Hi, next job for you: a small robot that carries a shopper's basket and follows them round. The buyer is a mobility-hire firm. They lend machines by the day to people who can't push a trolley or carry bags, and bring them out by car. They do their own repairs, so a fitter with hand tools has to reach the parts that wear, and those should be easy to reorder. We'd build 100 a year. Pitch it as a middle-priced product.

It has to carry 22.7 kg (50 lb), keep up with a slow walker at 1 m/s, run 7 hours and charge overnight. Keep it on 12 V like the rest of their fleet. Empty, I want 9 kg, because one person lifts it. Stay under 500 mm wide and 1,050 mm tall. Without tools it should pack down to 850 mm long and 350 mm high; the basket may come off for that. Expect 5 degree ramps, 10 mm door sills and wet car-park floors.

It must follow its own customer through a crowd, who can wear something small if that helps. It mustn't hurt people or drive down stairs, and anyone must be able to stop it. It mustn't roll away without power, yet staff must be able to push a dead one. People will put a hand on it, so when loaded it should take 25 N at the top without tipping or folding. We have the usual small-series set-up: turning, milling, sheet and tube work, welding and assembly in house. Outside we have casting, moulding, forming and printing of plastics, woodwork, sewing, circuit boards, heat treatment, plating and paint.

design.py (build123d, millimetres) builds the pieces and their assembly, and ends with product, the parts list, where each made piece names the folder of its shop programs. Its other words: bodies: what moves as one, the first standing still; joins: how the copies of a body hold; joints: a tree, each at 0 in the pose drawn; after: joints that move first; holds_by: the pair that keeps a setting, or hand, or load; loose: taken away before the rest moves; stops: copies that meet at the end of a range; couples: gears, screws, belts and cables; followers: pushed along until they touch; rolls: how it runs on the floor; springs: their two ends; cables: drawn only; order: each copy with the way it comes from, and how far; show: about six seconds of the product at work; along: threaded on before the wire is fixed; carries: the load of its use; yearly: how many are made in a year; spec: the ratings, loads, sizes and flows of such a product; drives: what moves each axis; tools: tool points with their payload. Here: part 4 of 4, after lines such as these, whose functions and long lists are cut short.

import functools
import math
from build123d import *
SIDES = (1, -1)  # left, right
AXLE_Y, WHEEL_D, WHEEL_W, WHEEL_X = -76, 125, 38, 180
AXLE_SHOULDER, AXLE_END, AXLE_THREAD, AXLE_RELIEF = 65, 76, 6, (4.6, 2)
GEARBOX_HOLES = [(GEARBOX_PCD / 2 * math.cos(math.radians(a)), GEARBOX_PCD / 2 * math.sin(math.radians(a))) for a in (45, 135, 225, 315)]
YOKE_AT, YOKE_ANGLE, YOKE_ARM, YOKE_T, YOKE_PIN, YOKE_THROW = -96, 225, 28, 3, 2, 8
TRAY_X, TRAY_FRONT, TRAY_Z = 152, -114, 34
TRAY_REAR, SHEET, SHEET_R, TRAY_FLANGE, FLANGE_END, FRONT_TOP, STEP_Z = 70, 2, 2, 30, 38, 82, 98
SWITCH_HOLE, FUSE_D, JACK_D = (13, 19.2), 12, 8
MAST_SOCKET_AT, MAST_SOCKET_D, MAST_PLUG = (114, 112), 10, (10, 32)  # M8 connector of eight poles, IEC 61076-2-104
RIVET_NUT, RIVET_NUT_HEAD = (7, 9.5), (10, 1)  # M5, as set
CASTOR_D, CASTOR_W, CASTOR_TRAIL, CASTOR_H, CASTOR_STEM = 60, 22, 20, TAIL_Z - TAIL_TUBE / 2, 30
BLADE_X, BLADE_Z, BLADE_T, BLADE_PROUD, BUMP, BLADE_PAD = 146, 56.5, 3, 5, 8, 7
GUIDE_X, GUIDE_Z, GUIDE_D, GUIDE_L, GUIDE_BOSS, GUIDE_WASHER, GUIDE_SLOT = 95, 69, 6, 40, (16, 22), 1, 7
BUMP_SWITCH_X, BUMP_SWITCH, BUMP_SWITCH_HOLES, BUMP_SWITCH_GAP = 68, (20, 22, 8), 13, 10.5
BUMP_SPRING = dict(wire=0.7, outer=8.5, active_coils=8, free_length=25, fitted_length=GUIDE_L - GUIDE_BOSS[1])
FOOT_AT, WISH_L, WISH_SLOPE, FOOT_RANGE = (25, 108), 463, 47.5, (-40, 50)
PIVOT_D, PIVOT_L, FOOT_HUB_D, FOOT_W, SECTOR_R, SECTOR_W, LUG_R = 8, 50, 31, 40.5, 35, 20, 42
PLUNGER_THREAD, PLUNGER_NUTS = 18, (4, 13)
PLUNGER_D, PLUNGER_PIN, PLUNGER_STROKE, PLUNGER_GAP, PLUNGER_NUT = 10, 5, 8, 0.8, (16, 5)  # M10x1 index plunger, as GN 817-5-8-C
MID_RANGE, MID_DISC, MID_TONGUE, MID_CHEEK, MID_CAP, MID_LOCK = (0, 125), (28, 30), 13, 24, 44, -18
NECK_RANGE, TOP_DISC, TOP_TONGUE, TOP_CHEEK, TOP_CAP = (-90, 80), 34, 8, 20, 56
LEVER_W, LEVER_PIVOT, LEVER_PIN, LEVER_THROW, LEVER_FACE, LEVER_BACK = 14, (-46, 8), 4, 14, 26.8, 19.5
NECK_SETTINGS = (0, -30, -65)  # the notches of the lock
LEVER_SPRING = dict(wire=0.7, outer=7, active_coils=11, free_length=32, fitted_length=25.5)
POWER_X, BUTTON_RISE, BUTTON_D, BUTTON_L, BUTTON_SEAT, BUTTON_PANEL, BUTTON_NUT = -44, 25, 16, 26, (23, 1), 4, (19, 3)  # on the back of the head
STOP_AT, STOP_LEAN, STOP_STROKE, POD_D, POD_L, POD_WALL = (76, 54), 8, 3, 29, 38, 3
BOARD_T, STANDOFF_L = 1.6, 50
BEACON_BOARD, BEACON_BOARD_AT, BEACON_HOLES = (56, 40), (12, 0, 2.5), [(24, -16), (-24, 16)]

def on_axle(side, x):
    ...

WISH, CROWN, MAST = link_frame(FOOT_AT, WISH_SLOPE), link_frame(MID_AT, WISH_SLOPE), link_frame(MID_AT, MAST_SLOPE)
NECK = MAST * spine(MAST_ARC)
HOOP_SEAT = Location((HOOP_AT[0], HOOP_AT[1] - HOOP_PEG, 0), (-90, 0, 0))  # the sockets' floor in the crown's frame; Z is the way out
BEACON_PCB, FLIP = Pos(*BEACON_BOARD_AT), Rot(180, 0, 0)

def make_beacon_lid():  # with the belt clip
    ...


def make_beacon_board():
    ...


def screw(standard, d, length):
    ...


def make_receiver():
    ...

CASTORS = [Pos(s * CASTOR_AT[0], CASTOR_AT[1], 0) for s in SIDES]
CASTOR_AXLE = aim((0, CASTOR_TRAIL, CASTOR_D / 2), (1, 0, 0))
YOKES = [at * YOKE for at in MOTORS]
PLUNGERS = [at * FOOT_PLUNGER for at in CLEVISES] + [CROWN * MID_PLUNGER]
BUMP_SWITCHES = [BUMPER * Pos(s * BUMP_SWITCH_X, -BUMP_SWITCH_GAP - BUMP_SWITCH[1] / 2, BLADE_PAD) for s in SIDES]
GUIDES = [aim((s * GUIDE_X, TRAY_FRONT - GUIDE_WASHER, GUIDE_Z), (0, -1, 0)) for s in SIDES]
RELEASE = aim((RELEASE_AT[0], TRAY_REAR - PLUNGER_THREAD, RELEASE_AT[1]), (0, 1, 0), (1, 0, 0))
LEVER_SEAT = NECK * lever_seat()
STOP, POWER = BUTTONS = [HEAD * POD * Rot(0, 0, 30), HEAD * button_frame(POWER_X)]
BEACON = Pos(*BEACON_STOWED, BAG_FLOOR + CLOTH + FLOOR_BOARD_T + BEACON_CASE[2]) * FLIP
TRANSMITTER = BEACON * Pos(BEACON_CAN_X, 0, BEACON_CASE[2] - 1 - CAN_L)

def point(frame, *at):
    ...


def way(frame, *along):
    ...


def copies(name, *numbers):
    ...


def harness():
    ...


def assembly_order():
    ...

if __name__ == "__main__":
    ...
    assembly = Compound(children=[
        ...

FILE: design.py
        BEACON * make_beacon_lid(),  # Beacon lid-1
        BEACON * BEACON_PCB * make_beacon_board(),  # Beacon board-1
        TRANSMITTER * make_receiver(),  # Transmitter-1
        *[BEACON * BEACON_PCB * Pos(*at, -BEACON_BOARD_AT[2]) * FLIP * screw("TAPPING", 2.2, 9.5) for at in BEACON_HOLES],  # Beacon screw
    ])

SILVER, ALU = "#b9bdc0 paint", "aluminium"
MADE = {  # material, finish
    "Chassis": ("aluminium 5052-H32", ALU), "Deck plate": ("aluminium 5052-H32", ALU), "Battery strap": ("aluminium 5052-H32", ALU), "Battery pad": ("foam", "black foam"),
    "Base shell": ("ABS", SILVER), "Sonar holder": ("PA12", "black plastic"), "Bumper": ("PA12", SILVER), "Bumper spring": ("stainless steel 304", "stainless steel"),
    "Axle housing": ("aluminium 6061-T6", ALU), "Axle": ("stainless steel 303", "stainless steel"), "Bearing spacer": ("stainless steel 303", "stainless steel"),
    "Wheel hub": ("PA12", "#d4d6d6 plastic"), "Tyre": ("rubber EPDM", "#aaa9a2 rubber"), "Tail": ("aluminium 6061-T4", ALU),
    "Hub sleeve": ("stainless steel 303", "stainless steel"), "Stem spacer": ("aluminium 6063-T6", ALU),
    "Left clevis": ("structural steel S355", "zinc steel"), "Right clevis": ("structural steel S355", "zinc steel"), "Left foot": ("PA12", "#4a4e52 paint"), "Right foot": ("PA12", "#4a4e52 paint"),
    "Left leg": ("aluminium 6063-T6", ALU), "Right leg": ("aluminium 6063-T6", ALU), "Left crown": ("PA12", "#74797c paint"), "Right crown": ("PA12", "#74797c paint"),
    "Left mast": ("PA12", SILVER), "Right mast": ("PA12", SILVER), "Left neck": ("PA12", SILVER), "Right neck": ("PA12", SILVER),
    "Hinge pin": ("stainless steel 303", "stainless steel"), "Long hinge pin": ("stainless steel 303", "stainless steel"), "Friction washer": ("phenolic laminate", "#5a3a22 plastic"),
    "Thrust bush": ("aluminium 6061-T6", ALU), "Sensor mount": ("PA12", "black plastic"), "Neck hinge cap": ("aluminium 6061-T6", ALU), "Middle hinge cap": ("aluminium 6061-T6", ALU),
    "Lock lever": ("aluminium 6061-T6", ALU), "Lever spring": ("stainless steel 304", "stainless steel"), "Lock plate": ("structural steel S355", "zinc steel"),
    "Face shell": ("PA12", SILVER), "Rear shell": ("PA12", SILVER), "Red cap": ("PA12", "#d8222f paint"), "Ear": ("PA12", "#d5d7d8 paint"), "Receiver sleeve": ("silicone", "grey rubber"),
    "Large lens": ("acrylic", "#1d9aa6 plastic"), "Small lens": ("acrylic", "#a5ccd8 plastic"), "Main board": ("FR4", "green"), "Head board": ("FR4", "green"), "Eye board": ("FR4", "green"),
    "Hoop": ("alloy steel 42CrMo4", "black paint"), "Bag": ("fabric", "#2b292d fabric"), "Floor board": ("PP", "black plastic"), "Tie strap": ("fabric", "#30363f fabric"), "Handle": ("fabric", "#2b292d fabric"),
    "Beacon case": ("PA12", "black plastic"), "Beacon lid": ("PA12", "black plastic"), "Beacon board": ("FR4", "green")}
STANDARD = {
    "Clinch nut": "CLINCH M4", "Deck screw": "ISO7380 M4x10", "Sonar screw": "TAPPING 1.7x6", "Guide nut": "ISO7040 M5", "Switch screw": "TAPPING 2.2x13", "Sensor screw": "TAPPING 2.2x6.5",
    "Gearbox screw": "ISO4762 M4x30", "Bearing outer ring": "BEARING 608", "Bearing inner ring": "BEARING 608", "Set screw": "ISO4026 M4x5", "Drive pin": "ISO2338 3x22",
    "Wheel nut": "ISO7040 M6", "Tail bolt": "ISO7380 M5x20", "Mast socket nut": "ISO4035 M10x1", "Beacon screw": "TAPPING 2.2x9.5", "Castor nut": "ISO7040 M8",
    "Strap screw": "ISO7380 M4x6", "Fuse holder nut": "ISO4035 M12x1", "Jack": "JACK 5.5x2.1", "Jack nut": "ISO4035 M8x1", "Board screw": "ISO7380 M3x8", "Plunger nut": "ISO4035 M10x1",
    "Leg bolt": "ISO7380 M4x40", "Leg nut": "ISO10511 M4", "Crown bolt": "ISO7380 M4x40", "Crown nut": "ISO10511 M4", "Link screw": "TAPPING 2.9x13", "Cap screw": "ISO7380 M4x12", "Lever pin": "ISO2338 4x24",
    "Neck screw": "TAPPING 3.5x16", "Head screw": "TAPPING 2.9x16", "Eye screw": "TAPPING 2.2x6.5", "Head board screw": "TAPPING 2.2x6.5", "Pivot nut": "CLINCH M6", "Guide washer": "ISO7089 M5",
    "Mount screw": "TAPPING 2.9x9.5", "Release nut": "ISO4035 M10x1"}


def thread(male, d, pitch, z0, z1, at=(0, 0)):
    return {"male": male, "d": d, "pitch": pitch, "from": [*at, z0], "to": [*at, z1]}


def unit(name, material, finish, grams, *threads):
    return {"bought": name, "material": material, "finish": finish, "grams": grams, **({"threads": list(threads)} if threads else {})}


MOTOR = "geared DC motor 42 mm, 12 V 35 W, 25:1, 168 rpm, with Hall encoder and spring-applied brake 0.08 N m 12 V with hand release"
PULL_CABLE = "pull knob with rest position and Bowden cable, M10x1, 8 stroke"
CASTOR = "swivel castor 60 x 22, 30 kg, stem M8 x 30"
PLUNGER = "spring index plunger with rest position, M10x1, hardened pin 5 x 8"
MICROSWITCH = "long-stroke plunger switch, 9 mm travel, normally closed, 30 V 3 A"
STOP_SWITCH = "emergency stop switch 16 mm, latching, twist to release, normally closed, 30 V 2 A"
UNITS = {
    "Gearmotor": unit(MOTOR, "steel", "zinc steel", 540, *[thread(False, 4, 0.7, 0, -10, at) for at in GEARBOX_HOLES]), "Motor shaft": unit(MOTOR, "steel", "steel", 12),
    "Brake yoke": unit(MOTOR, "steel", "zinc steel", 7),
    "Release bush": unit(PULL_CABLE, "stainless steel", "stainless steel", 14, thread(True, PLUNGER_D, 1, 0, PLUNGER_THREAD)), "Release knob": unit(PULL_CABLE, "stainless steel", "yellow plastic", 8),
    "Spring stack": unit("three disc springs DIN 2093 20 x 8.2 x 1 in series, 4.65 high when free", "stainless steel", "stainless steel", 6),
    "Grommet": unit("split grommet for a 10 hole and 2.5 mm cable", "rubber EPDM", "black rubber", 0.5),
    "Castor stem": unit(CASTOR, "steel", "zinc steel", 40, thread(True, 8, 1.25, CASTOR_H + CASTOR_STEM, CASTOR_H)), "Castor fork": unit(CASTOR, "steel", "zinc steel", 70),
    "Castor wheel": unit(CASTOR, "TPU", "black rubber", 55),
    "Plunger": unit(PLUNGER, "stainless steel", "stainless steel", 14, thread(True, PLUNGER_D, 1, 0, PLUNGER_THREAD)), "Plunger pin": unit(PLUNGER, "stainless steel", "black plastic", 9),
    "Battery": unit("lithium iron phosphate battery 12.8 V 7 Ah, 151 x 65 x 94, with protection for 17 A", "ABS", "black plastic", 1100), "Main switch": unit("snap-in rocker switch 12 V 20 A", "PA6", "black plastic", 5),
    "Fuse holder": unit("panel fuse holder with fuse 5 x 20, 20 A", "bakelite", "black plastic", 8, thread(True, FUSE_D, 1, 0, -10)),
    "Bump switch": unit(MICROSWITCH, "PBT", "black plastic", 4), "Bump switch button": unit(MICROSWITCH, "acetal", "red plastic", 0.3),
    "Stop button": unit(STOP_SWITCH, "PA6", "yellow plastic", 9, thread(True, BUTTON_D, 1, 0, -12)), "Stop knob": unit(STOP_SWITCH, "PA6", "red plastic", 5),
    "Power button": unit("momentary push button 16 mm, normally open, 30 V 1 A", "PA6", "black plastic", 6, thread(True, BUTTON_D, 1, 0, -12)),
    "Button nut": unit("panel nut M16x1, 19 across flats", "PA6", "black plastic", 0.5, thread(False, BUTTON_D, 1, 0, 3)),
    "Drop sensor": unit("laser ranger module TFS20-L on a carrier, with its own processor, class 1, 9 m on a 10 percent target in 100 klux, I2C, 3.3 V 115 mA", "FR4", "black plastic", 3),
    "Floor sensor": unit("infrared distance switch module, 20 to 150 mm, 5 V, open-collector output", "FR4", "blue plastic", 3), "Sonar": unit("ultrasonic ranger module HC-SR04, 5 V 15 mA", "aluminium", "stainless steel", 9),
    "Receiver": unit("ultrasonic receiver 40 kHz, 16 mm can", "aluminium", "stainless steel", 2), "Transmitter": unit("ultrasonic transmitter 40 kHz, 16 mm can", "aluminium", "stainless steel", 2),
    "Rivet nut": unit("flat-head rivet nut M5, for a 7.1 hole", "steel", "zinc steel", 2, thread(False, 5, 0.8, -4, -RIVET_NUT_HEAD[1] - RIVET_NUT[1])) | {"set": True},
    "Wheel washer": unit("large washer ISO 7093 M6", "steel", "zinc steel", 2.8), "Bumper trim": unit("edge trim 6 x 9 for 3 mm sheet, cut to length", "rubber EPDM", "#b9bdc0 rubber", 18),
    "Guide screw": unit("shoulder screw ISO 7379 6 x 40, M5", "steel", "stainless steel", 12, thread(True, 5, 0.8, -GUIDE_L, -GUIDE_L - 9.5)),
    "Pivot screw": unit("low-head shoulder screw 8 x 50, M6, with locking patch", "steel", "stainless steel", 25, thread(True, 6, 1, -PIVOT_L, -PIVOT_L - 11)),
    "Standoff": unit("hexagon spacer M3 x 50, tapped at both ends", "aluminium", ALU, 3, thread(False, 3, 0.5, 0, 10), thread(False, 3, 0.5, STANDOFF_L, STANDOFF_L - 10)),
    "Cable clip": unit("push-in clip for 5 mm cable, 4.8 hole", "PA6", "black plastic", 0.4), "Hoop sleeve": unit("padded tubular nylon webbing, 14 mm", "fabric", "#2b292d fabric", 30),
    "Mast socket": unit("rear-mount panel socket M8, 8 poles, 30 V 1.5 A", "brass", "nickel", 7, thread(True, MAST_SOCKET_D, 1, -SHEET, 7), thread(False, 8, 1, 7, 0)),
    "Mast plug": unit("moulded cable plug M8, 8 poles, 30 V 1.5 A", "brass", "black plastic", 8, thread(True, 8, 1, 1, 7)),
    "Hook tape": unit("self-adhesive hook tape 50 mm", "fabric", "black fabric", 4), "Loop tape": unit("sew-on loop tape 50 mm", "fabric", "black fabric", 3), "Buckle": unit("strap buckle 25 mm", "acetal", "black plastic", 4)}
THREADS = {"Axle": [thread(True, AXLE_THREAD, 1, AXLE_END, AXLE_SHOULDER + AXLE_RELIEF[1])]}
ACROSS = [1, 0, 0]
HANDS = (("left", 1), ("right", 2))
LOCKS = {"left plunger": PLUNGER_STROKE, "right plunger": PLUNGER_STROKE, "middle plunger": PLUNGER_STROKE, "lock": LEVER_THROW}  # all open

product = {
    "name": "Follow-me basket robot",
    "yearly": 100,
    "pieces": {name: {"folder": name.lower().replace(" ", "_"), "material": material, "finish": finish} | ({"threads": THREADS[name]} if name in THREADS else {}) for name, (material, finish) in MADE.items()}
    | {name: {"bought": size} for name, size in STANDARD.items()} | UNITS,
    "bodies": {
        "base": ["Chassis-1"],
        **{f"{hand} wheel": [f"{name}-{n}" for name in ("Axle", "Motor shaft", "Set screw", "Drive pin", "Bearing spacer", "Wheel hub", "Hub sleeve", "Tyre", "Wheel washer", "Wheel nut")] + copies("Bearing inner ring", 2 * n - 1, 2 * n) for hand, n in HANDS},
        **{f"{hand} fork": [f"Castor fork-{n}"] for hand, n in HANDS}, **{f"{hand} castor": [f"Castor wheel-{n}"] for hand, n in HANDS},
        "bumper": ["Bumper-1", "Bumper trim-1", *copies("Bump switch", 1, 2), *copies("Floor sensor", 1, 2), *copies("Switch screw", 1, 2, 3, 4), *copies("Sensor screw", 1, 2, 3, 4)],
        **{f"{hand} button": [f"Bump switch button-{n}"] for hand, n in HANDS}, **{f"{hand} pin": [f"Plunger pin-{n}"] for hand, n in (*HANDS, ("middle", 3))},
        **{f"{hand} yoke": [f"Brake yoke-{n}"] for hand, n in HANDS}, "release": ["Release knob-1"],
        "wishbone": [f"{hand} {name}-1" for hand in ("Left", "Right") for name in ("foot", "leg", "crown")] + [f"{name}-{n}" for name in ("Leg bolt", "Leg nut") for n in (1, 2, 3, 4)]
        + [f"{name}-{n}" for name in ("Crown bolt", "Crown nut", "Middle hinge cap") for n in (1, 2)] + [f"{name}-{n}" for name in ("Cap screw", "Plunger nut") for n in (3, 4)] + ["Plunger-3", "Long hinge pin-1", "Thrust bush-2", "Spring stack-2"]
        + copies("Cable clip", 1, 2, 3) + copies("Friction washer", 5, 6, 7, 8),
        "mast": ["Left mast-1", "Right mast-1", "Lock plate-1", "Hinge pin-1", "Thrust bush-1", "Spring stack-1", "Lever pin-1", "Lever spring-1"] + [f"{name}-{n}" for name in ("Link screw", "Cap screw", "Neck hinge cap") for n in (1, 2)]
        + copies("Friction washer", 3, 4),
        "lever": ["Lock lever-1"], "knob": ["Stop knob-1"],
        "neck": [f"{name}-1" for name in ("Left neck", "Right neck", "Rear shell", "Face shell", "Red cap", "Large lens", "Small lens", "Head board", "Stop button", "Power button")]
        + copies("Link screw", 3, 4) + copies("Drop sensor", 1, 2) + copies("Sensor screw", 9, 10, 11, 12)
        + [f"{name}-{n}" for name in ("Friction washer", "Neck screw", "Button nut", "Ear", "Receiver sleeve", "Receiver", "Eye board") for n in (1, 2)] + [f"{name}-{n}" for name in ("Head screw", "Eye screw", "Head board screw") for n in (1, 2, 3, 4)],
        "basket": [f"{name}-1" for name in ("Hoop", "Hoop sleeve", "Bag", "Floor board", "Tie strap", "Buckle", "Handle", "Beacon case", "Beacon lid", "Beacon board", "Transmitter")]
        + copies("Loop tape", 1, 2) + copies("Beacon screw", 1, 2)},
    # Screws in metal that have no lock nut are set with medium threadlocker, and those that set a hinge's brake have a locking patch; neither is listed as a join
    "joins": [
        *[[f"Clinch nut-{n}", "Chassis-1", "press"] for n in range(1, 7)], ["Main switch-1", "Chassis-1", "snap"], ["Battery pad-1", "Chassis-1", "glue"],
        *[[f"Rivet nut-{n}", "Tail-1", "crimp"] for n in range(1, 7)], ["Bumper trim-1", "Bumper-1", "glue"], ["Lock plate-1", "Right mast-1", "glue"],
        *[[f"Pivot nut-{n}", "Chassis-1", "press"] for n in (1, 2)], *[[f"Grommet-{n}", "Tail-1", "snap"] for n in (1, 2)],
        *[[f"Friction washer-{n}", f"{link}-1", "glue"] for n, link in enumerate(("Left neck", "Right neck", "Left mast", "Right mast", "Left foot", "Left foot", "Right foot", "Right foot"), 1)],
        *[[f"Sonar holder-{n}", "Base shell-1", "glue"] for n in (1, 2, 3, 4)],
        *[[f"Bearing outer ring-{n}", f"Axle housing-{(n + 1) // 2}", "press"] for n in (1, 2, 3, 4)],
        *[[f"{a}-{n}", f"{b}-{n}", how] for n in (1, 2) for a, b, how in (("Drive pin", "Axle", "press"), ("Tyre", "Wheel hub", "glue"), ("Hub sleeve", "Wheel hub", "glue"), ("Receiver sleeve", "Ear", "press"), ("Receiver", "Receiver sleeve", "press"))],
        *[[f"Cable clip-{n}", "Left leg-1", "snap"] for n in (1, 2, 3)], ["Large lens-1", "Face shell-1", "glue"], ["Small lens-1", "Face shell-1", "glue"],
        ["Hoop sleeve-1", "Bag-1", "sew"], ["Tie strap-1", "Bag-1", "sew"], ["Buckle-1", "Tie strap-1", "sew"], ["Handle-1", "Hoop sleeve-1", "sew"], ["Floor board-1", "Bag-1", "rests"],
        *[[f"Hook tape-{n}", "Base shell-1", "glue"] for n in (1, 2)], *[[f"Loop tape-{n}", "Bag-1", "sew"] for n in (1, 2)],
        ["Transmitter-1", "Beacon case-1", "glue"], ["Beacon case-1", "Floor board-1", "rests"]],
    "joints": [
        *[{"name": f"{hand} wheel", "type": "hinge", "on": "base", "moves": f"{hand} wheel", "at": point(on_axle(s, WHEEL_X), 0, 0, 0), "axis": ACROSS} for (hand, _), s in zip(HANDS, SIDES)],
        *[{"name": f"{hand} swivel", "type": "hinge", "on": "base", "moves": f"{hand} fork", "at": point(at, 0, 0, CASTOR_H - 9), "axis": [0, 0, 1]} for (hand, _), at in zip(HANDS, CASTORS)],
        *[{"name": f"{hand} castor", "type": "hinge", "on": f"{hand} fork", "moves": f"{hand} castor", "at": point(at * CASTOR_AXLE, 0, 0, 0), "axis": ACROSS} for (hand, _), at in zip(HANDS, CASTORS)],
        {"name": "bump", "type": "slide", "on": "base", "moves": "bumper", "at": [0, TRAY_FRONT - GUIDE_L, GUIDE_Z], "axis": [0, 1, 0], "range": [0, BUMP]},
        *[{"name": f"{hand} button", "type": "slide", "on": "bumper", "moves": f"{hand} button", "at": point(at, 0, 0, BUMP_SWITCH[2] / 2), "axis": [0, -1, 0], "range": [0, BUMP + 0.5]} for (hand, _), at in zip(HANDS, BUMP_SWITCHES)],
        {"name": "release", "type": "slide", "on": "base", "moves": "release", "at": point(RELEASE, 0, 0, 0), "axis": [0, 1, 0], "range": [0, PLUNGER_STROKE], "holds_by": ["Release knob-1", "Release bush-1"]},
        *[{"name": f"{hand} yoke", "type": "hinge", "on": "base", "moves": f"{hand} yoke", "at": point(at, 0, 0, 0), "axis": way(at, 0, 1, 0), "range": [0, YOKE_THROW]} for (hand, _), at in zip(HANDS, YOKES)],
        {"name": "foot", "type": "hinge", "on": "base", "moves": "wishbone", "at": [0, *FOOT_AT], "axis": ACROSS, "range": list(FOOT_RANGE),
         "after": {"left plunger": PLUNGER_STROKE, "right plunger": PLUNGER_STROKE}, "holds_by": ["Plunger pin-1", "Left foot-1"]},
        *[{"name": f"{hand} plunger", "type": "slide", "on": on, "moves": f"{hand} pin", "at": point(at, 0, 0, 0), "axis": way(at, 0, 0, 1), "range": [0, PLUNGER_STROKE], "holds_by": [f"Plunger pin-{n}", f"Plunger-{n}"]}
          for (hand, n), on, at in zip((*HANDS, ("middle", 3)), ("base", "base", "wishbone"), PLUNGERS)],
        {"name": "middle", "type": "hinge", "on": "wishbone", "moves": "mast", "at": point(MAST, 0, 0, 0), "axis": ACROSS, "range": list(MID_RANGE), "holds_by": ["Plunger pin-3", "Lock plate-1"],
         "after": LOCKS | {"neck": NECK_SETTINGS[-1], "foot": FOOT_RANGE[0]}},
        {"name": "lock", "type": "hinge", "on": "mast", "moves": "lever", "at": point(NECK, *LEVER_PIVOT, 0), "axis": ACROSS, "range": [0, LEVER_THROW]},
        {"name": "neck", "type": "hinge", "on": "mast", "moves": "neck", "at": point(NECK, 0, 0, 0), "axis": ACROSS, "range": list(NECK_RANGE), "after": {"lock": LEVER_THROW}, "holds_by": ["Lock lever-1", "Left neck-1"]},
        {"name": "stop", "type": "slide", "on": "neck", "moves": "knob", "at": point(STOP, 0, 0, 0), "axis": way(STOP, 0, 0, -1), "range": [0, STOP_STROKE], "holds_by": ["Stop knob-1", "Stop button-1"]},

        {"name": "basket", "type": "slide", "on": "base", "moves": "basket", "at": point(CROWN * HOOP_SEAT, 0, 0, 0), "axis": way(CROWN, 0, 1, 0), "range": [0, 1000], "loose": True}],
    "stops": [
        {"joint": "bump", "at": 0, "between": ["Bumper-1", "Guide screw-1"]}, {"joint": "bump", "at": BUMP, "between": ["Bumper-1", "Chassis-1"]},
        *[{"joint": "foot", "at": at, "between": [f"{hand} foot-1", f"{hand} clevis-1"]} for at in FOOT_RANGE for hand in ("Left", "Right")],
        *[{"joint": "middle", "at": at, "between": ["Left mast-1", "Left crown-1"]} for at in MID_RANGE],
        *[{"joint": "neck", "at": at, "between": ["Left neck-1", "Left mast-1"]} for at in NECK_RANGE],
        {"joint": "lock", "at": 0, "between": ["Lock lever-1", "Left neck-1"]}, {"joint": "lock", "at": LEVER_THROW, "between": ["Lock lever-1", "Left mast-1"]}],
    # The yokes share the knob's stroke: the wire draws the left one 4 mm, and the sheath pushes the right one as far
    "couples": [{"follows": f"{hand} yoke", "drive": "release", "ratio": YOKE_THROW / PLUNGER_STROKE, "cable": True} for hand, _ in HANDS],
    "followers": [{"joint": f"{hand} button", "between": [f"Bump switch button-{n}", "Chassis-1"], "toward": -1} for hand, n in HANDS],
    "springs": [*[{"copy": f"Bumper spring-{n}", "from": ["base", point(at, 0, 0, 0)], "to": ["bumper", point(at, 0, 0, BUMP_SPRING["fitted_length"])]} for n, at in enumerate(GUIDES, 1)],
                {"copy": "Lever spring-1", "from": ["lever", point(LEVER_SEAT, 0, 0, 0)], "to": ["mast", point(LEVER_SEAT, 0, 0, LEVER_SPRING["fitted_length"])]}],
    "rolls": {"along": [0, -1, 0], "wheels": [[f"{hand} {joint}", f"{name}-{n}"] for joint, name in (("wheel", "Tyre"), ("castor", "Castor wheel")) for hand, n in HANDS]},
    # 0.08 N m at 4,200 rpm, through 25:1 at 80 percent, and 1.1 m/s. By the shunts in the motor leads the controller limits driving to 8 A (3.4 N m a wheel) and braking to 3 A and 1.5 m/s2.
    # The spring brakes give 2 to 2.5 N m a wheel, and hold the full load on 11 degrees. The tilt sensor refuses slopes over 8 degrees; downhill it allows 0.7 m/s on 5 degrees and 0.4 on 8.
    # The castors would lift at 4.9 m/s2 with full load, 4.3 with that load against the apron, and 2.9 with it there on the way down 8 degrees.
    # The stop button halts the full load in 300 mm on the level; a lightly loaded robot lifts its castors by up to 11 degrees, and drops back. Its point of balance lies beyond 25.
    # From 1.1 m/s it stops in 480 mm with 70 ms of delay. The two drop sensors watch the wheels' tracks 620 ahead, at a range of 1.13 m.
    # The floor sensors on the bumper (114 ahead of the wheels) guard curves, taken at up to 0.5 m/s. Those on the tail look 100 outside the circle that the castors sweep,
    # and guard turns on the spot (60 degrees a second) and reversing (0.3 m/s).
    # The base's corners lie behind the blade's wings, and in the outer sonars' cones from 150 mm ahead; a wheel that stands still at the current limit stops both drives.
    "drives": [{"joint": f"{hand} wheel", "by": [f"Gearmotor-{n}", f"Motor shaft-{n}"], "rated": 1.6, "peak": 3.4, "speed": 1008, "brake": True} for hand, n in HANDS],
    "tools": [{"on": "Floor board-1", "at": [0, 47, 250], "payload_kg": 22.7}],  # over the middle of the floor behind the apron
    "carries": [{"on": ["Floor board-1"], "newtons": 223}],
    # 12 V: battery, 20 A fuse, main switch (the isolator, for storage and service), main board J1; 17 A at the peak, 1 A on average.
    # Charger 1.5 A, 14.6 V for lithium iron phosphate: jack, J2, diode D1, fuse F2, and back by J2 to the battery's side of the main switch, so it charges on or off. The controller senses it and keeps K1 open.
    # Switched 12 V 2 A: fuse F1, transistor Q10. The power button (head J7) wakes it, and the controller holds it on; it lets go at a second press, or under 11 V.
    # Stop loop, 12 V 1 A: out by the mast cable, through the stop button (head J6) and back. It feeds K1's coil and both brakes, so the button cuts the drives and brakes them without software.
    # Motor rail, 12 V 16 A: 30 A relay K1, closed after a precharge; the controller sees the rail, and so a welded contact. Diode D5 returns braking current to the battery, also past the open relay.
    # Motors, 8 A each at the peak: bridges, which are off while the controller is, shunts and two-way amplifiers, J5 and J6. Encoders: J7, J8, to the controller's timers.
    # The controller tries the brakes with the motors at each start, and doesn't drive while the knob is out.
    # Bump switches, normally closed: J3, J4, to the controller's interrupts. It stops at once, and drives only backward, under the tail's floor sensors, while one is open.
    # 5 V 1 A: converter U2, for the sonars (J9 to J12), the floor sensors of nose (J13, J14) and tail (J18, J19), and the mast cable (J15, which leads to the M8 socket in the rear wall).
    # 3.3 V 0.1 A: regulator U3, for the controller, the encoders, the tilt sensor U11 and the phone radio.
    # Head, 5 V 0.45 A by the eight-core mast cable: ear amplifiers (J2, J3), eye boards (J4, J5), beacon radio, and the drop sensors (J8, J9; 3.3 V 0.23 A from U6), which carry their own firmware.
    # Beacon, 3 V 20 mA: a CR2032 cell on its board, slide switch, radio, and the transmitter (J1).
    "cables": harness(),
    "order": assembly_order(),
    "show": [{"light": True, "seconds": 0.2}, {"move": {"roll": 800}, "seconds": 2}, {"move": {"basket": 420} | LOCKS, "seconds": 0.6},
             {"move": {"foot": FOOT_RANGE[0], "neck": NECK_SETTINGS[-1]}, "seconds": 0.8}, {"move": {"middle": MID_RANGE[1]}, "seconds": 0.8}, {"move": {"middle": 0}, "seconds": 0.7},
             {"move": {"foot": 0, "neck": 0}, "seconds": 0.7}, {"move": dict.fromkeys(["basket", *LOCKS], 0), "seconds": 0.6}],
    "spec": {"grams": 9000, "volts": 12, "watts": 11, "run_hours": 7, "size": [433, None, 942]}}
